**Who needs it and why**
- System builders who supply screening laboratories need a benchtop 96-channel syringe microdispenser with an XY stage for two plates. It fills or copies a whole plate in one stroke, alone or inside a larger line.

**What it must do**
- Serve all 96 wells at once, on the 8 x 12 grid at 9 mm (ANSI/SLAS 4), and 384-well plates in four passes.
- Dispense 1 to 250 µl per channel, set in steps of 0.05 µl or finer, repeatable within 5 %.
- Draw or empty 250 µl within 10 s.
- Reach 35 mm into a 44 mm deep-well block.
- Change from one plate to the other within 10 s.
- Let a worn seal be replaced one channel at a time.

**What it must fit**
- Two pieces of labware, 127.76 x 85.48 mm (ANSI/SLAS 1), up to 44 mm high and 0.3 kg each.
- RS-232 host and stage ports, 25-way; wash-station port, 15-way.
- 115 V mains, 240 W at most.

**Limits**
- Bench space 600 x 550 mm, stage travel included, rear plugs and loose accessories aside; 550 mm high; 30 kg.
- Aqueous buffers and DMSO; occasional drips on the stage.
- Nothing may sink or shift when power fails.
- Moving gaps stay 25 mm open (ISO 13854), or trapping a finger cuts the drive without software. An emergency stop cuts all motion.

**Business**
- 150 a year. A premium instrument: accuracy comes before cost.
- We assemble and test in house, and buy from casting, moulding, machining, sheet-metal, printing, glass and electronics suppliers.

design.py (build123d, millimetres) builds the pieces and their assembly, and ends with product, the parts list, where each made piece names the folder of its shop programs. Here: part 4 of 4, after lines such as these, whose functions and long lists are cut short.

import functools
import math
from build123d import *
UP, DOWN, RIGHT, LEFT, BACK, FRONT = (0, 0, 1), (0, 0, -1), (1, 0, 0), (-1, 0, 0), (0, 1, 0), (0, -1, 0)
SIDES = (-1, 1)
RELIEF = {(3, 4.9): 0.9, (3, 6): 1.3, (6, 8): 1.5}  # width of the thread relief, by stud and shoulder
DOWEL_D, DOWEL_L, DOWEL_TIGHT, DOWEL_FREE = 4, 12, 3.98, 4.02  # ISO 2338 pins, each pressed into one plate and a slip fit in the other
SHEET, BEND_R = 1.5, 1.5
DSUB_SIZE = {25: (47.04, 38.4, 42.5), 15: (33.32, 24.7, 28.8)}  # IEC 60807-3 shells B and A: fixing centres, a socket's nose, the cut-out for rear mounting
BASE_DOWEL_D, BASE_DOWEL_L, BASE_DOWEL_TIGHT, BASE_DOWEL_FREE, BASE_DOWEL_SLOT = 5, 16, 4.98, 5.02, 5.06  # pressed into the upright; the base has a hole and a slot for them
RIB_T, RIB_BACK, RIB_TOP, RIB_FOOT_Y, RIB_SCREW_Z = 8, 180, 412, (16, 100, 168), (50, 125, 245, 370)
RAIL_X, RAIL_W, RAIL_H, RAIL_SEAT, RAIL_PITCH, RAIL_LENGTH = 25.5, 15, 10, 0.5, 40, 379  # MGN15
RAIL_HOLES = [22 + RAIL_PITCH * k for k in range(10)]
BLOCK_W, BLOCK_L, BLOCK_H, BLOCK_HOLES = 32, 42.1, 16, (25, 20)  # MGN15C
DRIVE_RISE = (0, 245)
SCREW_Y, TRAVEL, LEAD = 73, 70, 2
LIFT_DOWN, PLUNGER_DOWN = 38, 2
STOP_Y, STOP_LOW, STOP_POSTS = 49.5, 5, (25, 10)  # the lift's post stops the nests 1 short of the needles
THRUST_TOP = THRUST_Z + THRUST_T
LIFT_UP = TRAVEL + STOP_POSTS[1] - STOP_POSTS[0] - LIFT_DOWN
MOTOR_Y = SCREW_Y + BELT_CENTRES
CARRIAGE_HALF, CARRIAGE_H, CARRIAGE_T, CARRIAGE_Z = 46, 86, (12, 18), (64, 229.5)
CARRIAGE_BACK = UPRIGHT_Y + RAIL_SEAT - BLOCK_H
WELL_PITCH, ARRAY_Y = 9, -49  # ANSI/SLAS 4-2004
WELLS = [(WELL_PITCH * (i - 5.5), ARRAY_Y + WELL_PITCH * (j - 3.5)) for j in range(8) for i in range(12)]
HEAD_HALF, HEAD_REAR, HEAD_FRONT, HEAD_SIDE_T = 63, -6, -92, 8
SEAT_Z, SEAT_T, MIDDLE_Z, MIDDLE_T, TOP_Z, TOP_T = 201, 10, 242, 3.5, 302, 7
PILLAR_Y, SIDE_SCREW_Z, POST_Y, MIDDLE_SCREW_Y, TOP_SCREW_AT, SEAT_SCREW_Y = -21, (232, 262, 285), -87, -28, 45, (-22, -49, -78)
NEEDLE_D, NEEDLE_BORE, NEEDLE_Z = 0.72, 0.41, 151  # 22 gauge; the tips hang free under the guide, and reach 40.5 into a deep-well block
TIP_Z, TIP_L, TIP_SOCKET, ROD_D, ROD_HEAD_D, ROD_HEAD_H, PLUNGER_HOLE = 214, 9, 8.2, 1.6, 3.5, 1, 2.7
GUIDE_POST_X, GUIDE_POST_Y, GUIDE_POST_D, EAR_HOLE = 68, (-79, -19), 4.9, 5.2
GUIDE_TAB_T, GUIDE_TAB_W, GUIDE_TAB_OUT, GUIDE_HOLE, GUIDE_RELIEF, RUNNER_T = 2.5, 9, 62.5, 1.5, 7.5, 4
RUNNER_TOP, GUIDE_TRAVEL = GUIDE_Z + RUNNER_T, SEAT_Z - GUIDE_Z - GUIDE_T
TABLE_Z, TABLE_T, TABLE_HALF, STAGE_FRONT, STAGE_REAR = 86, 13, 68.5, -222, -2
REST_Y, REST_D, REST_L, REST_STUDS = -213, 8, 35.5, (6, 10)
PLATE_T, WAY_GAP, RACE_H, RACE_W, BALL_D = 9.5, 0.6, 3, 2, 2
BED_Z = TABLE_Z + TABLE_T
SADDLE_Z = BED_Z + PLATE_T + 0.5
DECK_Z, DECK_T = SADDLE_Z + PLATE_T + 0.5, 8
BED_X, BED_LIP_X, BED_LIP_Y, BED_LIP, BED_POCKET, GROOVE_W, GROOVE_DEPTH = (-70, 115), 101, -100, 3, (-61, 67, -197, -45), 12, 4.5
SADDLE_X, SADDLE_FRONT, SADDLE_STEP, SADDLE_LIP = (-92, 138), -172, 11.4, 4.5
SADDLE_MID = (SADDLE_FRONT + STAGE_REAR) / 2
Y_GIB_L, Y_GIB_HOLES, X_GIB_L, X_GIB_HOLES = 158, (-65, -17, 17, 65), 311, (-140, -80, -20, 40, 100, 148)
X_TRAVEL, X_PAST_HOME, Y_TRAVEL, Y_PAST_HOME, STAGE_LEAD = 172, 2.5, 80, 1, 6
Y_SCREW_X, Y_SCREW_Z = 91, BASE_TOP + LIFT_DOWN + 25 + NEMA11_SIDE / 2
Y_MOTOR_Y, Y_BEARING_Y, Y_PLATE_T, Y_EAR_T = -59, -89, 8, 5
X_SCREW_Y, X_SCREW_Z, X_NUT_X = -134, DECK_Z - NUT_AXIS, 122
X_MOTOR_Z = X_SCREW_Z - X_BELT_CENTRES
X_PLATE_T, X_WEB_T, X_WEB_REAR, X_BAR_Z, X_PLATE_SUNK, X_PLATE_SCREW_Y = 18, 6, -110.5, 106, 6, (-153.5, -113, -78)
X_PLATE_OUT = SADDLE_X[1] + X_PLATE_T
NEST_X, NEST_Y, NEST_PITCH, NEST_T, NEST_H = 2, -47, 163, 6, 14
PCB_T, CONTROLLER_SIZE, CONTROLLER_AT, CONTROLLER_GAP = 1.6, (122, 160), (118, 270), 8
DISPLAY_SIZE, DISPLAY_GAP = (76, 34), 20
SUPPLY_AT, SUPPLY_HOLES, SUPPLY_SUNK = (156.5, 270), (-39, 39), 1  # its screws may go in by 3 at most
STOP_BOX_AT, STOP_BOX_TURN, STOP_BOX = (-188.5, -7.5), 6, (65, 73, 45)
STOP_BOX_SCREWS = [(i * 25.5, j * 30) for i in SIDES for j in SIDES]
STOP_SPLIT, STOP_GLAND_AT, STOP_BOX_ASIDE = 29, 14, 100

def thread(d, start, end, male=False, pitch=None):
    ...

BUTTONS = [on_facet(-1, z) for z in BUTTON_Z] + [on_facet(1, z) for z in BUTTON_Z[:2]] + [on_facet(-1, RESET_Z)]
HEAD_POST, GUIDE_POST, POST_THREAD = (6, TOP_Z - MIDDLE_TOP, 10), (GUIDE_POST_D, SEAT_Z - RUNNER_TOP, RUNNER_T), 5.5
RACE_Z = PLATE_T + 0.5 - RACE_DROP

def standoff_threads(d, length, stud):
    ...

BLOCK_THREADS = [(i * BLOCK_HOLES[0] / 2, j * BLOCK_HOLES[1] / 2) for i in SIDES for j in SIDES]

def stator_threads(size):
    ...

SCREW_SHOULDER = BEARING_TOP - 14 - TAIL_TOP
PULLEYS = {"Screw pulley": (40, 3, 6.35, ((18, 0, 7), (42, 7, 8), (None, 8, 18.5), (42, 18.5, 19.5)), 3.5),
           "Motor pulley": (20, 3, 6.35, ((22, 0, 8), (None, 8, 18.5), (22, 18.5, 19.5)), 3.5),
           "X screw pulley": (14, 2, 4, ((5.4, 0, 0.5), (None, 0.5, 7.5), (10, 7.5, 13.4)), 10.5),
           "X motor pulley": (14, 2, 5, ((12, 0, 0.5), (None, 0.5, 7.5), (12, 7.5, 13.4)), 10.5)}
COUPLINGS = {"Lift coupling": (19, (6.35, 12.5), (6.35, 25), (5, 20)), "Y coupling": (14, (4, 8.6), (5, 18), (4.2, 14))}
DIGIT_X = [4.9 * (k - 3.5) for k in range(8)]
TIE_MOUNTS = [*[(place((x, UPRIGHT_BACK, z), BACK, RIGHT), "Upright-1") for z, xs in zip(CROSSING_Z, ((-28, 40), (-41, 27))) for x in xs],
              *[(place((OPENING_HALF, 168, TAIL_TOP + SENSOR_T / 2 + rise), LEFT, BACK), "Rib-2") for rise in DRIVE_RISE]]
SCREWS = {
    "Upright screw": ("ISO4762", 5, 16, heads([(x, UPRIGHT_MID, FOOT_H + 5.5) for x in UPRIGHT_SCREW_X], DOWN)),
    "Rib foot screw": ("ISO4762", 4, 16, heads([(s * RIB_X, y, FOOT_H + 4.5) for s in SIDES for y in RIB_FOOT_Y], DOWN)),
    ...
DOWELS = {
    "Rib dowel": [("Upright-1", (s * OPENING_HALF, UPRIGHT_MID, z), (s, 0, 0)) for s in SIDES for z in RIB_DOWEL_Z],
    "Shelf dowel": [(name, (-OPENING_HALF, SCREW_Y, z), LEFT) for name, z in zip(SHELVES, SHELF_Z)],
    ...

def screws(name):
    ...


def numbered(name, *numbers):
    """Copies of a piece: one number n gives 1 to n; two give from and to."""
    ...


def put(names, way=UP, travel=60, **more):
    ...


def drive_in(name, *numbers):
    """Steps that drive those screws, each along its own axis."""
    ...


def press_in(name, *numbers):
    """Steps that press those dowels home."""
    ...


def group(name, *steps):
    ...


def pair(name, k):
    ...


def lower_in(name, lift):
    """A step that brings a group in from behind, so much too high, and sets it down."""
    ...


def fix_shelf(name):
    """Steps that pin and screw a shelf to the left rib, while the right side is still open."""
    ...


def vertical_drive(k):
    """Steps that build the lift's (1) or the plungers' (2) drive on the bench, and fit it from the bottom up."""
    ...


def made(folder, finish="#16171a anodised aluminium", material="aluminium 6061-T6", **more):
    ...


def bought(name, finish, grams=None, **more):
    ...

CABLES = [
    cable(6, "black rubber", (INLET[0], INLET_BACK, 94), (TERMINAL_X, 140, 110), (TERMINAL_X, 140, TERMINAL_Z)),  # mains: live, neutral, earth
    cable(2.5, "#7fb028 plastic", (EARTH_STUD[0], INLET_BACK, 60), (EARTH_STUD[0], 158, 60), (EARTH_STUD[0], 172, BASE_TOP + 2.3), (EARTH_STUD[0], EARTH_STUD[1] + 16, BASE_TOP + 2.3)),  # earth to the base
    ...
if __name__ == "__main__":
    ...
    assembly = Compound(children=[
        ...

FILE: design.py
        *screws("Y post screw"),  # Y post screw
        *screws("Y nut screw"),  # Y nut screw
        *screws("X nut screw"),  # X nut screw
        *screws("Y gib screw"),  # Y gib screw
        *screws("X gib screw"),  # X gib screw
        *screws("Preload screw"),  # Preload screw
        *screws("X plate screw"),  # X plate screw
        *screws("X motor screw"),  # X motor screw
        *screws("Anchor screw"),  # Anchor screw
        *screws("Belt cover screw"),  # Belt cover screw
        *screws("Nest screw"),  # Nest screw
        *screws("Board screw"),  # Board screw
        *screws("Supply screw"),  # Supply screw
        *screws("Earth screw"),  # Earth screw
        *screws("Earth stud screw"),  # Earth stud screw
        *screws("Front screw"),  # Front screw
        *screws("Panel screw"),  # Panel screw
        *screws("Inlet screw"),  # Inlet screw
        *screws("Fan screw"),  # Fan screw
        *screws("Stop box screw"),  # Stop box screw
    ])

    BLUE, BLACK, STEEL = "#8ea6c6 paint", "black plastic", "stainless steel"

    RAIL = f"MGN15 miniature linear guide rail, {RAIL_LENGTH} long, with four preloaded MGN15C blocks"
    LEAD_SCREW = "lead screw Tr12x2 with machined ends and preloaded bronze flange nut"
    X_SCREW, Y_SCREW = (f"lead screw 6 x {length}, lead 6, with machined ends and anti-backlash polymer nut" for length in (227, 119))
    X_WAY, Y_WAY = (f"linear ball slide way 3 x 2, hardened races with ball cage and end stops, {travel} travel" for travel in (X_TRAVEL, Y_TRAVEL))
    LARGE_MOTOR, SMALL_MOTOR = "NEMA 23 stepper motor with M4 tapped flange, 1.8 deg, 1.0 N m, 2 A, 24 V", "NEMA 11 stepper motor, long stack, 1.8 deg, 0.19 N m, 1.5 A, 24 V"
    SYRINGE = "borosilicate syringe barrel 290 ul with cemented 22 gauge needle"
    STATION, DISPLAY = "emergency stop station with 40 mm mushroom button, two opening contacts, 24 V 3 A", "LED display HCMS-2973, eight places, 5 V, with socket and contrast filter"
    PORTS = ("D-sub socket 25-way, white", "D-sub plug 25-way, orange", "D-sub socket 15-way, black")
    CODINGS = (("Motor", "A"), ("Sensor", "B"))
    stop_station = ["Stop box-1", "Stop lid-1", "Stop button-1", "Stop gland-1", *numbered("Stop box screw"), "Stop plug-1"]
    post_threads = lambda d, length, stud: [thread(3, (0, 0, -RELIEF[3, d]), (0, 0, -stud), male=True), thread(3, (0, 0, length), (0, 0, length - POST_THREAD - 0.8))]
    side_threads = [thread(3, (POST_Y, MIDDLE_Z, HEAD_SIDE_T / 2), (POST_Y, MIDDLE_Z - 7.3, HEAD_SIDE_T / 2))]
    dsub_threads = lambda ways: [thread(3, (0, s * DSUB_SIZE[ways][0] / 2, 0), (0, s * DSUB_SIZE[ways][0] / 2, 4.5)) for s in SIDES]
    button_thread = [thread(10, (0, 0, -SHEET), (0, 0, 5), male=True, pitch=0.75)]
    COVERED = [f"Rail screw-{k + rail}" for rail in (0, len(RAIL_HOLES)) for k in (2, 3, 4, 7, 8)]  # the blocks slide up to free these
    BLACK_SCREWS = ("Cover screw", "Block screw", "Arm screw", "Guard screw", "Guard pad screw", "Head side screw", "Top plate screw", "Middle plate screw")
    LOCKS = dict.fromkeys(("Front screw", "Panel screw"), " with thread lock patch DIN 267-28")  # they clamp only one sheet, so they are bought pre-coated

    product = {
        "name": "96-channel syringe microdispenser with XY plate stage",
        "yearly": 150,
        "pieces": {
            **{name: made(name.lower().replace(" ", "_")) for name in (
                "Base", "Upright", "Rib", "Lintel", "Tail shelf", "Thrust shelf", "Bearing cap", "Motor shelf", "Motor plate", "Lift carriage", "Plunger carriage", "Nut arm",
                "Bridge", "Seat plate", "Middle plate", "Top plate", "Plunger plate", "Plunger cover", "Knee", "Stage bed", "Saddle", "Deck", "X gib", "Y gib",
                "Y motor plate", "Y bearing plate", "Y post", "X drive plate", "Nest")},
            "Left head side": made("left_head_side", threads=side_threads),
            "Right head side": made("right_head_side", threads=side_threads),
            "Runner": made("runner", threads=[thread(3, (GUIDE_POST_X, y, RUNNER_T), (GUIDE_POST_X, y, 0)) for y in GUIDE_POST_Y]),
            "Head back": made("head_back", "aluminium"),
            "Front strip": made("front_strip", "aluminium"),
            "Clip": made("clip", "aluminium"),
            "Table": made("table", "aluminium", threads=[thread(6, (0, REST_Y, 0), (0, REST_Y, TABLE_T))]),
            "Ear": made("ear", BLACK, "acetal (POM)"),
            "Needle guide": made("needle_guide", BLACK, "acetal (POM)"),
            "Belt cover": made("belt_cover", BLACK, "PA12"),
            "Coupling guard": made("coupling_guard", BLACK, "PA12"),
            "Flag": made("flag", STEEL, "stainless steel 304"),
            "Head post": made("head_post", STEEL, "stainless steel 303", threads=post_threads(*HEAD_POST)),
            "Guide post": made("guide_post", STEEL, "stainless steel 303", threads=post_threads(*GUIDE_POST)),
            "Rest rod": made("rest_rod", STEEL, "stainless steel 303", threads=[thread(6, (0, 0, -RELIEF[6, REST_D]), (0, 0, -REST_STUDS[0]), male=True), thread(6, (0, 0, REST_L + RELIEF[6, REST_D]), (0, 0, REST_L + REST_STUDS[1]), male=True)]),
            "Plunger rod": made("plunger_rod", STEEL, "stainless steel 316"),
            "Plunger pad": made("plunger_pad", "black rubber", "rubber EPDM"),
            "Plunger tip": made("plunger_tip", "white plastic", "PTFE", set=True),
            **{name: made(name.lower().replace(" ", "_"), "clear", "acrylic") for name in ("Upper guard front", "Lower guard front", "Upper guard side", "Lower guard side", "Guard pad")},
            **{name: made(name.lower().replace(" ", "_"), BLUE, "steel DC01") for name in ("Front cover", "Rear panel", "Top panel", "Left panel", "Right panel")},
            "Controller board": made("controller_board", "green plastic", "FR4"),
            "Display board": made("display_board", "green plastic", "FR4"),
            **{name: bought(f"{standard} M{d}x{length}{LOCKS.get(name, '')}", "blackened steel" if name in BLACK_SCREWS else STEEL) for name, (standard, d, length, _) in SCREWS.items()},
            "Foot": bought("FOOT 16x4", "black rubber"),
            "Dowel": {"bought": f"ISO2338 {BASE_DOWEL_D}x{BASE_DOWEL_L}"},
            **{name: {"bought": f"ISO2338 {DOWEL_D}x{DOWEL_L}"} for name in DOWELS},
            "Lock nut": {"bought": "ISO7040 M8"},
            "Dome nut": bought("DIN1587 M6", STEEL),
            "Guide washer": bought("ISO7089 M3", STEEL),
            "Earth nut": {"bought": "ISO4032 M4"},
            "Clinch nut": {"bought": "CLINCH M3"},
            **{f"{axis} stop post": bought(f"hexagon standoff M4 x {length}, male-female, steel", "zinc steel", round(0.3 * length + 0.5, 1), threads=standoff_threads(4, length, 8)) for axis, length in zip(("Lift", "Plunger"), STOP_POSTS)},
            "Short standoff": bought("hexagon standoff M3 x 8, male-female", "brass", 1.5, threads=standoff_threads(3, CONTROLLER_GAP, 6)),
            "Long standoff": bought("hexagon standoff M3 x 20, male-female", "brass", 4, threads=standoff_threads(3, DISPLAY_GAP, 6)),
            "Jack screw": bought("D-sub jack screw M3", "brass", 0.7, threads=standoff_threads(3, 4.8, 5.5)),
            "Rail": bought(RAIL, STEEL, 402),
            "Rail block": bought(RAIL, STEEL, 59, threads=[thread(3, (x, y, BLOCK_H), (x, y, BLOCK_H - 4.5)) for x, y in BLOCK_THREADS]),
            "Lead screw": bought(LEAD_SCREW, "blackened steel", 105, threads=[thread(8, (0, 0, SCREW_SHOULDER + 13), (0, 0, SCREW_SHOULDER + 25), male=True)]),
            "Lead nut": bought(LEAD_SCREW, "bronze", 80),
            "X lead screw": bought(X_SCREW, STEEL, 40), "X lead nut": bought(X_SCREW, "white plastic", 6),
            "Y lead screw": bought(Y_SCREW, STEEL, 23), "Y lead nut": bought(Y_SCREW, "white plastic", 2),
            "X race": bought(X_WAY, STEEL, 9), "X ball race": bought(X_WAY, STEEL, 17),
            "Y race": bought(Y_WAY, STEEL, 9), "Y ball race": bought(Y_WAY, STEEL, 9),
            "Tail bearing inner ring": {"bought": "BEARING 608"}, "Tail bearing outer ring": {"bought": "BEARING 608"},
            **{f"Thrust bearing {ring} ring": bought("angular contact ball bearing 708, 8 x 22 x 7", "steel", grams) for ring, grams in (("inner", 4), ("outer", 8))},
            **{f"Stage bearing {ring} ring": bought("flanged ball bearing F684ZZ, 4 x 9 x 4", "steel", grams) for ring, grams in (("inner", 0.4), ("outer", 0.8))},
            "Large motor stator": bought(LARGE_MOTOR, "blackened steel", 500, threads=stator_threads(23)), "Large motor rotor": bought(LARGE_MOTOR, "steel", 150),
            "Small motor stator": bought(SMALL_MOTOR, "blackened steel", 160, threads=stator_threads(11)), "Small motor rotor": bought(SMALL_MOTOR, "steel", 40),
            **{name: bought(f"GT{pitch} timing pulley, {teeth} teeth, bore {bore}", "aluminium", material="aluminium", threads=[thread(3, (bore / 2, 0, z), (next(d for d, a, b in steps if a < z < b) / 2, 0, z))])
               for name, (teeth, pitch, bore, steps, z) in PULLEYS.items()},
            **{name: bought(f"beam coupling {d} x {b[1]}, bores {a[0]} and {b[0]}", "aluminium", material="aluminium", threads=[thread(3, (bore[0] / 2, 0, z), (d / 2, 0, z)) for bore, z in zip((a, b), heights)])
               for name, (d, a, b, heights) in COUPLINGS.items()},
            "Plunger belt": bought("GT3 timing belt 240 x 9, 3 mm pitch, working pull 180 N", "black rubber", 6), "X belt": bought("GT2 timing belt 88 x 6", "black rubber", 1),
            "Home sensor": bought("slotted optical sensor, 5 mm gap, 5 V, pre-wired", BLACK, 4),
            "Barrel": bought(SYRINGE, "clear", 6.3, material="glass"), "Needle": bought(SYRINGE, STEEL, 0.12, material="stainless steel 304"),
            "Thrust pin": bought("spring-loaded side thrust pin, 6 mm sleeve, 5 N, 1 mm stroke", STEEL, 1),
            "Pinch strip": bought("self-adhesive four-wire ribbon switch, 14 wide, 88 long, 24 V", "#e6dcb4 plastic", 8),
            "Knee strip": bought("self-adhesive four-wire ribbon switch, 19 wide, 88 long, 24 V", "#e6dcb4 plastic", 10),
            "Black button": bought("momentary push button switch, black, 28 V 0.5 A", BLACK, 5, threads=button_thread),
            "Red button": bought("momentary push button switch, red, 28 V 3 A", "#e02a1e plastic", 5, threads=button_thread),
            "Dress nut": bought("conical dress nut M10 x 0.75", "chrome", 4, threads=[thread(10, (0, 0, 0), (0, 0, 6), pitch=0.75)]),
            "Display": bought(DISPLAY, "#2a1d16 plastic", 6), "Display digit": bought(DISPLAY, "#a87c3c plastic", 0.02),
            "Power supply": bought("enclosed power supply LRS-150-24, 115 V in, 24 V 6.5 A 156 W", "aluminium", 480, threads=[thread(3, (0, y, 0), (0, y, 5)) for y in SUPPLY_HOLES]),
            "Mains inlet": bought("IEC C14 inlet with filter, 3.15 A time-lag fuse and two-pole switch, 250 V", BLACK, 90),
            "Fan": bought("fan 60 x 25, 24 V 2 W", BLACK, 55),
            "Fan nut": {"bought": "ISO10511 M4"},
            "Earth lug": bought("serrated earth ring terminal M4", "brass", 1.5),
            "Earth tab": bought("weld tab 6.3 x 0.8, earth terminal", "steel", 0.8, material="steel DC01"),
            "Tie mount": bought("self-adhesive cable clip with tie", "white plastic", 0.6),
            "Cable anchor": bought("screw-down cable tie saddle with tie", "white plastic", 0.5),
            "Serial port shell": bought(PORTS[0], "zinc steel", 8, threads=dsub_threads(25)), "Serial port insert": bought(PORTS[0], "#e4e0d4 plastic", 5),
            "Stage port shell": bought(PORTS[1], "zinc steel", 8, threads=dsub_threads(25)), "Stage port insert": bought(PORTS[1], "#c88a2c plastic", 5),
            "Wash port shell": bought(PORTS[2], "brass", 6, threads=dsub_threads(15)), "Wash port insert": bought(PORTS[2], BLACK, 3),
            **{name: bought(f"round {kind} panel socket, 4-pole, keyed, M16", finish, 12, threads=[thread(16, (0, 0, 0), (0, 0, -13), male=True, pitch=0.75)])
               for name, kind, finish in (("Pinch socket", "push-pull", "chrome"), ("Stop socket", "bayonet", BLACK))},
            "Socket nut": bought("panel nut M16 x 0.75", "chrome", 2, threads=[thread(16, (0, 0, 0), (0, 0, 3), pitch=0.75)]),
            "Pinch plug": bought("round push-pull plug, 4-pole, keyed", STEEL, 22),
            **{f"{use} socket": bought(f"round panel socket M12, rear mounting M16, {code}-coded, 4-pole, 4 A", "chrome", 14,
                                       threads=[thread(16, (0, 0, -SHEET), (0, 0, 9), male=True, pitch=0.75), thread(12, (0, 0, 9), (0, 0, 1), pitch=1)]) for use, code in CODINGS},
            **{f"{use} plug": bought(f"moulded round plug M12, {code}-coded, 4-pole, 4 A", BLACK, 12, threads=[thread(12, (0, 0, 9), (0, 0, 2.5), male=True, pitch=1)]) for use, code in CODINGS},
            "Stop box": bought(STATION, "#cfcac0 plastic", 60, threads=[thread(4, (x, y, STOP_SPLIT), (x, y, STOP_SPLIT - 10)) for x, y in STOP_BOX_SCREWS]
                               + [thread(20, (0, STOP_BOX[1] / 2, STOP_GLAND_AT), (0, STOP_BOX[1] / 2 - 3, STOP_GLAND_AT), pitch=1.5)]),
            "Stop lid": bought(STATION, "#f5b800 plastic", 35), "Stop button": bought(STATION, "#e5301e plastic", 70),
            "Stop gland": bought("cable gland M20 x 1.5", BLACK, 10, threads=[thread(20, (0, 0, 0), (0, 0, -8), male=True, pitch=1.5)]),
            "Stop plug": bought("round plastic plug with bayonet ring, 4-pole, keyed", BLACK, 20),
            "Cable tie": bought("cable tie 3.6 wide", "#e8392e plastic", 0.5),
        },
        "bodies": {
            "frame": ["Base-1"],
            "plungers": ["Plunger carriage-1", *numbered("Rail block", 5, 8), *numbered("Block screw", 17, 32), "Nut arm-2", "Lead nut-2", *numbered("Arm screw", 3, 4), *numbered("Lead nut screw", 5, 8),
                         "Flag-2", *numbered("Flag screw", 3, 4), "Plunger plate-1", "Plunger pad-1", "Plunger cover-1", *numbered("Plunger plate screw"), *numbered("Plunger plate dowel"), *numbered("Cover screw"),
                         *numbered("Plunger rod", len(WELLS)), *numbered("Plunger tip", len(WELLS))],
            "plunger screw": ["Lead screw-2", "Lock nut-2", "Tail bearing inner ring-2", *numbered("Thrust bearing inner ring", 3, 4), "Screw pulley-1", "Set screw-3"],
            "plunger motor": ["Large motor rotor-2", "Motor pulley-1", "Set screw-4"],
            "needle guide": ["Needle guide-1", *numbered("Runner", 2), *numbered("Guide screw"), *numbered("Guide post", 4), *numbered("Guide washer", 4), *numbered("Guide post screw")],
            "lift": ["Lift carriage-1", *numbered("Rail block", 4), *numbered("Block screw", 16), "Nut arm-1", "Lead nut-1", *numbered("Arm screw", 2), *numbered("Lead nut screw", 4),
                     "Flag-1", *numbered("Flag screw", 2), "Table-1", "Knee-1", *numbered("Knee screw"), *numbered("Knee bolt"), *numbered("Knee dowel"), *numbered("Table dowel"), "Rest rod-1", "Dome nut-1", "Pinch strip-1", "Knee strip-1",
                     "Stage bed-1", *numbered("Table screw"), *numbered("Y race", 2), "Y motor plate-1", "Y bearing plate-1", *numbered("Y plate screw"), "Y stop screw-1", "Coupling guard-1", *numbered("Coupling guard screw"),
                     "Small motor stator-1", *numbered("Y motor screw"), *numbered("Stage bearing outer ring", 2), "Home sensor-3", *numbered("Sensor screw", 5, 6), *numbered("Cable anchor", 2), *numbered("Anchor screw", 2)],
            "lift screw": ["Lead screw-1", "Lock nut-1", "Tail bearing inner ring-1", *numbered("Thrust bearing inner ring", 2), "Lift coupling-1", *numbered("Set screw", 2), "Large motor rotor-1"],
            "y screw": ["Y lead screw-1", *numbered("Stage bearing inner ring", 2), "Y coupling-1", *numbered("Set screw", 5, 6), "Small motor rotor-1"],
            "saddle": ["Saddle-1", *numbered("Y gib", 2), *numbered("Y ball race", 2), *numbered("Y gib screw"), *numbered("Preload screw"), "Y post-1", *numbered("Y post screw"), "Y lead nut-1",
                       *numbered("Y nut screw"), "Flag-3", *numbered("Flag screw", 5, 6), *numbered("X race", 2), "X drive plate-1", *numbered("X plate screw"), "Small motor stator-2",
                       *numbered("X motor screw"), *numbered("Stage bearing outer ring", 3, 4), "X belt-1", "Belt cover-1", *numbered("Belt cover screw"), "Home sensor-4", *numbered("Sensor screw", 7, 8),
                       *numbered("Cable anchor", 3, 4), *numbered("Anchor screw", 3, 4)],
            "x screw": ["X lead screw-1", *numbered("Stage bearing inner ring", 3, 4), "X screw pulley-1", "X set screw-1"],
            "x motor": ["Small motor rotor-2", "X motor pulley-1", "X set screw-2"],
            "deck": ["Deck-1", *numbered("X gib", 2), *numbered("X ball race", 2), *numbered("X gib screw"), "X lead nut-1", *numbered("X nut screw"), "Flag-4", *numbered("Flag screw", 7, 8),
                     *numbered("Nest", 2), *numbered("Nest screw"), *numbered("Thrust pin", 6)],
            "stop station": [*stop_station, *numbered("Cable tie", 2)],
        },
        "joins": [
            *[[foot, "Base-1", "glue"] for foot in numbered("Foot", 4)],
            *[[dowel, "Upright-1", "press"] for dowel in numbered("Dowel", 2)],
            *[[f"{name}-{k}", plate, "press"] for name, pins in DOWELS.items() for k, (plate, _, _) in enumerate(pins, 1)],
            *[[f"Tail bearing inner ring-{k}", f"Lead screw-{k}", "press"] for k in (1, 2)],  # k5 journals, drawn at the nominal size
            *[[f"Stage bearing outer ring-{k}", seat, "glue"] for k, seat in enumerate(("Y bearing plate-1", "Y bearing plate-1", "X drive plate-1", "X drive plate-1"), 1)],  # retaining compound
            *[[f"Plunger tip-{k}", f"Plunger rod-{k}", "crimp"] for k in range(1, len(WELLS) + 1)],
            *[[f"{race}-{k}", seat, "glue"] for k in (1, 2) for race, seat in (("Y race", "Stage bed-1"), ("Y ball race", f"Y gib-{k}"), ("X race", "Saddle-1"), ("X ball race", f"X gib-{k}"))],  # epoxy, which cures under the way's preload
            *[[f"Thrust pin-{k + 1}", f"Nest-{k // 3 + 1}", "glue"] for k in range(6)],  # retaining compound
            *[[f"{tier} guard side-{k}", f"{tier} guard front-1", "glue"] for tier in ("Upper", "Lower") for k in (1, 2)],  # two-part acrylic cement: a solvent would craze laser-cut edges
            *[[f"Lower guard {pane}", f"Upper guard {pane}", "glue"] for pane in ("front-1", "side-1", "side-2")],
            *[[f"Guard pad-{k}", f"Upper guard side-{k}", "glue"] for k in (1, 2)],
            *[[nut, panel, "press"] for panel, first, last in (("Front cover-1", 1, 6), ("Rear panel-1", 7, 14), ("Top panel-1", 15, 18)) for nut in numbered("Clinch nut", first, last)],  # clinched: the sheet flows into their groove
            *[[screw, "Saddle-1", "glue"] for screw in numbered("Preload screw")],  # thread locker
            *[[digit, "Display-1", "glue"] for digit in numbered("Display digit", len(DIGIT_X))],  # moulded into the display as sold
            *[[screw, hub, "glue"] for screw, hub in zip(numbered("Set screw") + numbered("X set screw"),  # thread locker
                                                         ("Lift coupling-1", "Lift coupling-1", "Screw pulley-1", "Motor pulley-1", "Y coupling-1", "Y coupling-1", "X screw pulley-1", "X motor pulley-1"))],
            *[[f"Earth tab-{k}", panel, "weld"] for k, panel in enumerate(("Top panel-1", "Right panel-1", "Left panel-1", "Front cover-1"), 1)],  # spot welds, before the powder coat
            *[[f"Tie mount-{k}", carrier, "glue"] for k, (_, carrier) in enumerate(TIE_MOUNTS, 1)],
            ["Pinch strip-1", "Table-1", "glue"], ["Knee strip-1", "Knee-1", "glue"],
            ["Display-1", "Display board-1", "solder"],
            ["Pinch plug-1", "Pinch socket-1", "press"],  # a push-pull plug: its own latch holds it
        ],
        "joints": [
            {"name": "plungers", "type": "slide", "on": "frame", "moves": "plungers", "at": [0, CARRIAGE_BACK, CARRIAGE_Z[1] + CARRIAGE_H / 2], "axis": UP, "range": [-PLUNGER_DOWN, TRAVEL - PLUNGER_DOWN]},
            {"name": "lift", "type": "slide", "on": "frame", "moves": "lift", "at": [0, CARRIAGE_BACK, CARRIAGE_Z[0] + CARRIAGE_H / 2], "axis": UP, "range": [-LIFT_DOWN, LIFT_UP]},
            {"name": "y", "type": "slide", "on": "lift", "moves": "saddle", "at": [sum(BED_X) / 2, SADDLE_MID, BED_Z + RACE_Z], "axis": BACK, "range": [Y_PAST_HOME - Y_TRAVEL, Y_PAST_HOME]},
            {"name": "x", "type": "slide", "on": "saddle", "moves": "deck", "at": [sum(SADDLE_X) / 2, SADDLE_MID, SADDLE_Z + RACE_Z], "axis": RIGHT, "range": [X_PAST_HOME - X_TRAVEL, X_PAST_HOME]},
            {"name": "needle guide", "type": "slide", "on": "frame", "moves": "needle guide", "at": [0, ARRAY_Y, SEAT_Z], "axis": UP, "range": [0, GUIDE_TRAVEL], "holds_by": "load"},
            {"name": "plunger screw", "type": "hinge", "on": "frame", "moves": "plunger screw", "at": [0, SCREW_Y, THRUST_TOP + DRIVE_RISE[1]], "axis": UP},
            {"name": "plunger motor", "type": "hinge", "on": "frame", "moves": "plunger motor", "at": [0, MOTOR_Y, RIB_TOP], "axis": UP},
            {"name": "lift screw", "type": "hinge", "on": "frame", "moves": "lift screw", "at": [0, SCREW_Y, THRUST_TOP], "axis": UP},
            {"name": "y screw", "type": "hinge", "on": "lift", "moves": "y screw", "at": [Y_SCREW_X, Y_BEARING_Y, Y_SCREW_Z], "axis": BACK},
            {"name": "x screw", "type": "hinge", "on": "saddle", "moves": "x screw", "at": [X_PLATE_OUT, X_SCREW_Y, X_SCREW_Z], "axis": RIGHT},
            {"name": "x motor", "type": "hinge", "on": "saddle", "moves": "x motor", "at": [X_PLATE_OUT - X_WEB_T, X_SCREW_Y, X_MOTOR_Z], "axis": RIGHT},
            # No axis: the stop station only lies on the bench, and is set clear of the deck by hand before the stage runs
            {"name": "stop station", "type": "slide", "on": "frame", "moves": "stop station", "at": [*STOP_BOX_AT, 0], "axis": LEFT, "range": [0, STOP_BOX_ASIDE], "loose": True},
        ],
        "stops": [
            {"joint": "plungers", "at": -PLUNGER_DOWN, "between": ["Nut arm-2", "Stop screw-2"]}, {"joint": "plungers", "at": TRAVEL - PLUNGER_DOWN, "between": ["Nut arm-2", "Plunger stop post-1"]},
            {"joint": "lift", "at": -LIFT_DOWN, "between": ["Nut arm-1", "Stop screw-1"]}, {"joint": "lift", "at": LIFT_UP, "between": ["Nut arm-1", "Lift stop post-1"]},
            {"joint": "y", "at": Y_PAST_HOME - Y_TRAVEL, "between": ["Y post-1", "Y stop screw-1"]}, {"joint": "y", "at": Y_PAST_HOME, "between": ["Y post-1", "Stage bed-1"]},
            *[{"joint": "x", "at": at, "between": ["X lead nut-1", "Saddle-1"]} for at in (X_PAST_HOME - X_TRAVEL, X_PAST_HOME)],
            {"joint": "needle guide", "at": 0, "between": ["Guide washer-1", "Ear-1"]}, {"joint": "needle guide", "at": GUIDE_TRAVEL, "between": ["Needle guide-1", "Seat plate-1"]},
        ],
        "followers": [{"joint": "needle guide", "between": ["Runner-1", "Nest-1", "Nest-2"], "toward": -1}],
        "couples": [
            {"follows": "plunger screw", "drive": "plungers", "ratio": -360 / LEAD, "between": ["Lead screw-2", "Lead nut-2"], "unit": True},
            {"follows": "plunger motor", "drive": "plunger screw", "between": ["Motor pulley-1", "Screw pulley-1"], "belt": "Plunger belt-1"},
            {"follows": "lift screw", "drive": "lift", "ratio": -360 / LEAD, "between": ["Lead screw-1", "Lead nut-1"], "unit": True},
            {"follows": "y screw", "drive": "y", "ratio": -360 / STAGE_LEAD, "between": ["Y lead screw-1", "Y lead nut-1"], "unit": True},
            {"follows": "x screw", "drive": "x", "ratio": -360 / STAGE_LEAD, "between": ["X lead screw-1", "X lead nut-1"], "unit": True},
            {"follows": "x motor", "drive": "x screw", "between": ["X motor pulley-1", "X screw pulley-1"], "belt": "X belt-1"},
        ],
        "drives": [
            {"joint": "plungers", "by": ["Large motor stator-2", "Large motor rotor-2"], "rated": 600, "peak": 1000, "speed": 10},
            {"joint": "lift", "by": ["Large motor stator-1", "Large motor rotor-1"], "rated": 300, "peak": 500, "speed": 20},
            {"joint": "y", "by": ["Small motor stator-1", "Small motor rotor-1"], "rated": 50, "peak": 100, "speed": 50},
            {"joint": "x", "by": ["Small motor stator-2", "Small motor rotor-2"], "rated": 50, "peak": 100, "speed": 80},
        ],
        "tools": [{"on": "Deck-1", "at": [NEST_X + NEST_PITCH / 2, NEST_Y, DECK_Z + DECK_T + NEST_T], "payload_kg": 0.6}],
        "carries": [{"on": [nest], "newtons": 3} for nest in numbered("Nest", 2)],
        "beside": stop_station,
        # Mains 115 V, 3 A at most: inlet with fuse and two-pole switch -> power supply; earth to its case, the rear panel and the base, and from the base to each other panel.
        # +24 V 6.5 A: power supply -> controller J1. It feeds the 5 V converter and, through the 0.75 A resetting fuse F1, the fan (0.1 A), the wash port (0.5 A) and the coil loop of relay K2.
        # Motor rail 24 V, 3 A at most: +24 V through the contacts of K1 and K2 in series and an inrush limiter (5 ohms cold, 4.8 A), then through one diode to the lift's driver and one to the other three. Either relay cuts all four drives.
        # K2: its coil runs through one opening contact of the stop button (rear socket) and through both ribbons of both pinch strips (side socket, four cores); a pressed strip, a broken core or a pulled plug drops it.
        # K1: its coil runs through the stop button's other contact, and is held from behind both relays, ahead of the diodes, so no capacitor keeps it in: the drives stay off until the red button is pressed.
        # Backing off a pressed strip: while it is held, the red button feeds the lift's driver alone (0.3 A), from behind the stop button, and a transistor holds that driver at "up"; the lift rises at 5 mm/s.
        # The plunger plate runs unguarded in its recess and over the top plate. A shunt gives the processor that drive's load; at 100 N over the seals' drag, learnt at homing, it stops the plate and backs it off.
        # +5 V 1 A: converter on the controller, for the processor, the RS-232 driver, the four home sensors and the display.
        # All four motors (set to 1.5 A a phase): one DRV8825 each, by four-core leads with 3 A plugs; the stage's leads part at four coded 4 A sockets in the right panel.
        # Home sensors: processor inputs, three cores each. Six buttons: processor inputs, two cores each. The processor also reads the strips' loop and the relays' output.
        # Serial and stage ports: the two channels of the RS-232 driver. Wash port: 24 V and two processor outputs. Display: serial data, six cores.
        # Each lead is drawn as one round cable that ends at its socket, without its crimped plug or terminal
        "cables": CABLES,
        "order": [
            put("Base-1"), put(numbered("Foot", 4), DOWN, 10),
            group("upright", put("Upright-1"), put(numbered("Dowel", 2), DOWN, 20), *press_in("Rib dowel"),
                  put(["Rail-1", *numbered("Rail block", 2), *numbered("Rail block", 5, 6)], FRONT, 30), put(["Rail-2", *numbered("Rail block", 3, 4), *numbered("Rail block", 7, 8)], FRONT, 30)),
            put("@upright", UP, 30), *drive_in("Upright screw"),
            put([n for n in numbered("Rail screw") if n not in COVERED], FRONT, 20),
            put(COVERED, FRONT, 20, aside={block: [0, 0, 84] for block in numbered("Rail block", 8)}),
            group("plunger carriage", put("Plunger carriage-1"), *press_in("Plunger plate dowel")),
            put("Lift carriage-1", FRONT, 30), put("@plunger carriage", FRONT, 30), *drive_in("Block screw"),
            put("Rib-1", LEFT, 70), *drive_in("Rib foot screw", 3), *drive_in("Rib screw", 4),
            *vertical_drive(1),
            group("lift motor", put(["Large motor stator-1", "Large motor rotor-1"]), put("Motor shelf-1", DOWN, 40), *drive_in("Lift motor screw")),
            put("Lift coupling-1", UP, 20), lower_in("lift motor", 14), *fix_shelf("Motor shelf-1"), *drive_in("Set screw", 2),
            *vertical_drive(2),
            put("Plunger plate-1", UP, 20), *drive_in("Plunger plate screw"),
            put("Lintel-1", RIGHT, 110), *drive_in("Rib screw", 5, 6),
            put("Rib-2", RIGHT, 70), *drive_in("Rib foot screw", 4, 6), *drive_in("Rib screw", 7, 12), *drive_in("Shelf screw", 11, 20),
            group("head frame", put("Head back-1"), *press_in("Head side dowel"), *press_in("Top plate dowel"), put("Left head side-1", LEFT), put("Right head side-1", RIGHT), *drive_in("Head side screw"),
                  *press_in("Seat dowel"), put("Seat plate-1", DOWN), *drive_in("Seat screw"), put("Front strip-1", FRONT, 20), put("Clip-1", FRONT, 20), *drive_in("Strip screw"), *drive_in("Clip screw"),
                  put(numbered("Ear", 2), DOWN), *drive_in("Ear screw"), put("Middle plate-1", FRONT, 100), *drive_in("Middle plate screw"), put(numbered("Head post", 2), UP, 20)),
            group("needle guide", put("Needle guide-1"), put(numbered("Runner", 2), DOWN), *drive_in("Guide screw"), put(numbered("Guide post", 4), UP, 20)),
            group("head", put("@head frame"), put("@needle guide", DOWN, 50), put(numbered("Guide washer", 4), UP, 10), *drive_in("Guide post screw"),
                  put(numbered("Barrel", len(WELLS)) + numbered("Needle", len(WELLS)), UP, 150), put("Top plate-1", UP, 20), *drive_in("Top plate screw"), *drive_in("Head post screw")),
            group("bridge", put("Bridge-1"), *press_in("Bridge dowel")), put("@bridge", FRONT, 50), put("@head", FRONT, 30), *drive_in("Bridge screw"),
            group("plungers", put(numbered("Plunger rod", len(WELLS))), put(numbered("Plunger tip", len(WELLS)), DOWN, 10)),
            put("@plungers", UP, 120), put("Plunger pad-1", UP, 20), put("Plunger cover-1", UP, 20), *drive_in("Cover screw"),
            group("plunger motor", put(["Large motor stator-2", "Large motor rotor-2"]), put("Motor plate-1", UP, 30), *drive_in("Plunger motor screw"), put("Motor pulley-1", UP, 20), *drive_in("Set screw", 4, 4)),
            put("Screw pulley-1", UP, 25), *drive_in("Set screw", 3, 3), put("@plunger motor", UP, 70), {"put": ["Plunger belt-1"], "in_place": "wound"}, *drive_in("Motor plate screw"),
            group("y motor", put(["Small motor stator-1", "Small motor rotor-1"]), put("Y motor plate-1", FRONT, 30), *drive_in("Y motor screw")),
            group("y screw", put(["Y lead screw-1", "Y lead nut-1"]), put("Y post-1", BACK, 45), *drive_in("Y nut screw")),
            group("y drive", put("Y bearing plate-1"), put(pair("Stage bearing", 1), FRONT, 10), put(pair("Stage bearing", 2), BACK, 10), put("Home sensor-3", BACK, 20), *drive_in("Sensor screw", 5, 6),
                  put("Cable anchor-1", BACK, 10), *drive_in("Anchor screw", 1), put("@y screw", FRONT, 30), put("Y coupling-1", BACK, 15), put("@y motor", BACK, 20), *drive_in("Set screw", 5, 6)),
            group("x drive", put("X drive plate-1"), put(pair("Stage bearing", 3), LEFT, 10), put(pair("Stage bearing", 4), RIGHT, 10), put(["X lead screw-1", "X lead nut-1"], LEFT, 40),
                  put("Flag-3", DOWN, 20), *drive_in("Flag screw", 5, 6), put("Cable anchor-3", RIGHT, 10), put("Cable anchor-4", BACK, 10), *drive_in("Anchor screw", 3, 4)),
            # The belt is laid round both loose pulleys, and the three slide on to the shafts together; the motor is then drawn down and screwed tight
            group("x belt", put(["X screw pulley-1", "X motor pulley-1"]), {"put": ["X belt-1"], "in_place": "wound"}),
            group("deck", put("Deck-1"), put("X gib-1", DOWN, 20), *drive_in("X gib screw", len(X_GIB_HOLES)), put("Flag-4", DOWN, 20), *drive_in("Flag screw", 7, 8),
                  put(numbered("Nest", 2), UP, 20), *drive_in("Nest screw"), put(numbered("Thrust pin", 6), UP, 20)),
            group("stage", put("Stage bed-1"), put("@y drive", DOWN, 50), *drive_in("Y plate screw"), *drive_in("Y stop screw"), put("Coupling guard-1", DOWN, 50), *drive_in("Coupling guard screw"),
                  put("Cable anchor-2", DOWN, 10), *drive_in("Anchor screw", 2, 2),
                  put(["Y race-1", "Y ball race-1"], LEFT, 10), put(["Y race-2", "Y ball race-2"], RIGHT, 10), put("Y gib-1", LEFT, 10), {"put": ["Y gib-2"], "path": [[3, 0, 0], [0, 0, 20]]},
                  put("Saddle-1", UP, 20), *drive_in("Y gib screw"), *drive_in("Preload screw"), *drive_in("Y post screw"),
                  put(["X race-1", "X ball race-1"], FRONT, 20), put(["X race-2", "X ball race-2"], BACK, 20), put("@x drive", UP, 70), *drive_in("X plate screw"),
                  put("X gib-2", BACK, 10), {"put": ["@deck"], "path": [[0, -RACE_W - 0.2, 0], [0, 0, 30]]}, put(numbered("X gib screw")[len(X_GIB_HOLES):], DOWN, 30), *drive_in("X nut screw"),
                  {"put": ["Small motor stator-2", "Small motor rotor-2"], "path": [[-2.5, 0, 0], [0, 0, -40]]}, put("@x belt", RIGHT, 20), *drive_in("X set screw"), *drive_in("X motor screw"),
                  put("Belt cover-1", RIGHT, 25), *drive_in("Belt cover screw"), put("Home sensor-4", RIGHT, 20), *drive_in("Sensor screw", 7, 8)),
            group("knee", put("Knee-1"), *press_in("Knee dowel"), put("Knee strip-1", DOWN, 10)), put("@knee", FRONT, 40), *drive_in("Knee bolt"),
            group("table", put("Table-1"), *press_in("Table dowel"), put("Pinch strip-1", DOWN, 10)), {"put": ["@table"], "path": [[0, 0, 7], [0, -120, 0]]}, *drive_in("Knee screw"),
            {"put": ["@stage"], "path": [[0, 0, 7], [0, -240, 0]]}, *drive_in("Table screw"), put("Rest rod-1", DOWN, 15), put("Dome nut-1", DOWN, 10),
            put("Power supply-1", RIGHT, 70), *drive_in("Supply screw"), put(numbered("Earth lug", 2, 6), UP, 20), *drive_in("Earth screw"),
            put(numbered("Tie mount", 4), BACK, 10), put(numbered("Tie mount", 5, 6), LEFT, 10),
            put(numbered("Short standoff", 6), LEFT, 15), put("Controller board-1", LEFT, 60), put(numbered("Long standoff", 4), FRONT, 15),
            group("display", put("Display board-1"), put(["Display-1", *numbered("Display digit", len(DIGIT_X))], FRONT, 10)), put("@display", FRONT, 20), *drive_in("Board screw"),
            group("front cover", put("Front cover-1"), put("Earth tab-4", LEFT, 10), put(numbered("Clinch nut", 3), RIGHT, 5), put(numbered("Clinch nut", 4, 6), LEFT, 5),
                  *[step for k, (name, b) in enumerate(zip([*numbered("Black button", 5), "Red button-1"], BUTTONS), 1) for step in (put(name, -b.z_dir, 15), put(f"Dress nut-{k}", b.z_dir, 15))]),
            put("@front cover", UP, 480), *drive_in("Front screw"),
            group("rear panel", put("Rear panel-1"), put(numbered("Clinch nut", 7, 9), RIGHT, 5), put(numbered("Clinch nut", 10, 12), LEFT, 5), put(numbered("Clinch nut", 13, 14), FRONT, 5),
                  put("Mains inlet-1", BACK, 50), *drive_in("Inlet screw"), put("Fan-1", FRONT, 30), *drive_in("Fan screw"), put(numbered("Fan nut", 4), FRONT, 15), put("Stop socket-1", BACK, 20), put("Socket nut-2", FRONT, 15),
                  *drive_in("Earth stud screw"), put("Earth lug-1", FRONT, 10), put("Earth nut-1", FRONT, 10)),
            put("@rear panel", BACK, 60),
            group("top panel", put("Top panel-1"), put("Earth tab-1", DOWN, 10), put("Clinch nut-15", RIGHT, 5), put("Clinch nut-16", LEFT, 5), put(numbered("Clinch nut", 17, 18), FRONT, 5)),
            put("@top panel", UP, 30),
            group("right panel", put("Right panel-1"), put("Earth tab-2", LEFT, 10), put([*numbered("Sensor socket", 2), *numbered("Motor socket", 2)], LEFT, 15), put(numbered("Socket nut", 3, 6), RIGHT, 15)),
            put("@right panel", RIGHT, 20),
            group("left panel", put("Left panel-1"), put("Earth tab-3", RIGHT, 10), *[put([f"{port} port shell-1", f"{port} port insert-1"], RIGHT, 15) for port in ("Serial", "Stage", "Wash")], put(numbered("Jack screw", 6), LEFT, 10),
                  put("Pinch socket-1", LEFT, 20), put("Socket nut-1", RIGHT, 15), put("Pinch plug-1", LEFT, 15)),
            put("@left panel", LEFT, 30), *drive_in("Panel screw"), put([*numbered("Sensor plug", 2), *numbered("Motor plug", 2)], RIGHT, 15),
            group("guard", put("Upper guard front-1"), put(numbered("Upper guard side", 2), BACK, 20), put("Lower guard front-1", DOWN, 20), put(numbered("Lower guard side", 2), DOWN, 40),
                  put("Guard pad-1", LEFT, 10), put("Guard pad-2", RIGHT, 10)),
            put("@guard", FRONT, 100), *drive_in("Guard screw"), *drive_in("Guard pad screw"),

            put(["Stop box-1", "Stop lid-1", "Stop button-1"], UP, 100), *drive_in("Stop box screw"), put("Stop gland-1", UP, 15), put("Stop plug-1", UP, 20),
            {"put": numbered("Cable tie", 2), "in_place": "tied"},
        ],
        "show": [
            {"move": {"stop station": STOP_BOX_ASIDE}, "seconds": 0.5},
            {"move": {"lift": -36}, "seconds": 0.8},
            {"move": {"x": -NEST_X, "y": ARRAY_Y - NEST_Y}, "seconds": 0.3},
            {"move": {"lift": LIFT_UP - 0.5}, "seconds": 0.8},
            {"move": {"plungers": 66}, "seconds": 1.3},
            {"move": {"plungers": 64}, "seconds": 0.2},  # the priming move, back into the source
            {"move": {"lift": -20}, "seconds": 0.5},
            {"move": {"x": -NEST_X - NEST_PITCH}, "seconds": 1.2},
            {"move": {"lift": LIFT_UP - 0.5}, "seconds": 0.7},
            {"move": {"plungers": 0}, "seconds": 1.2},
            {"move": {"lift": -20}, "seconds": 0.5},
            {"move": {"x": -80, "y": -75}, "seconds": 1},
            {"move": {"lift": -36}, "seconds": 0.3},
        ],
        "spec": {"grams": 25000,
                 "volts": 115, "watts": 240,
                 "loads": [{"joint": "plungers", "newtons": 300}],  # the drag of 96 tips: 3.6 mm2 of lip each, at 10 MPa and a friction of 0.08
                 "flows": [{"of": "water", "bar": 1, "in": [*WELLS[0], NEEDLE_Z + 1], "out": [*WELLS[0], TIP_Z - 1], "bore": 0.4}]},
    }
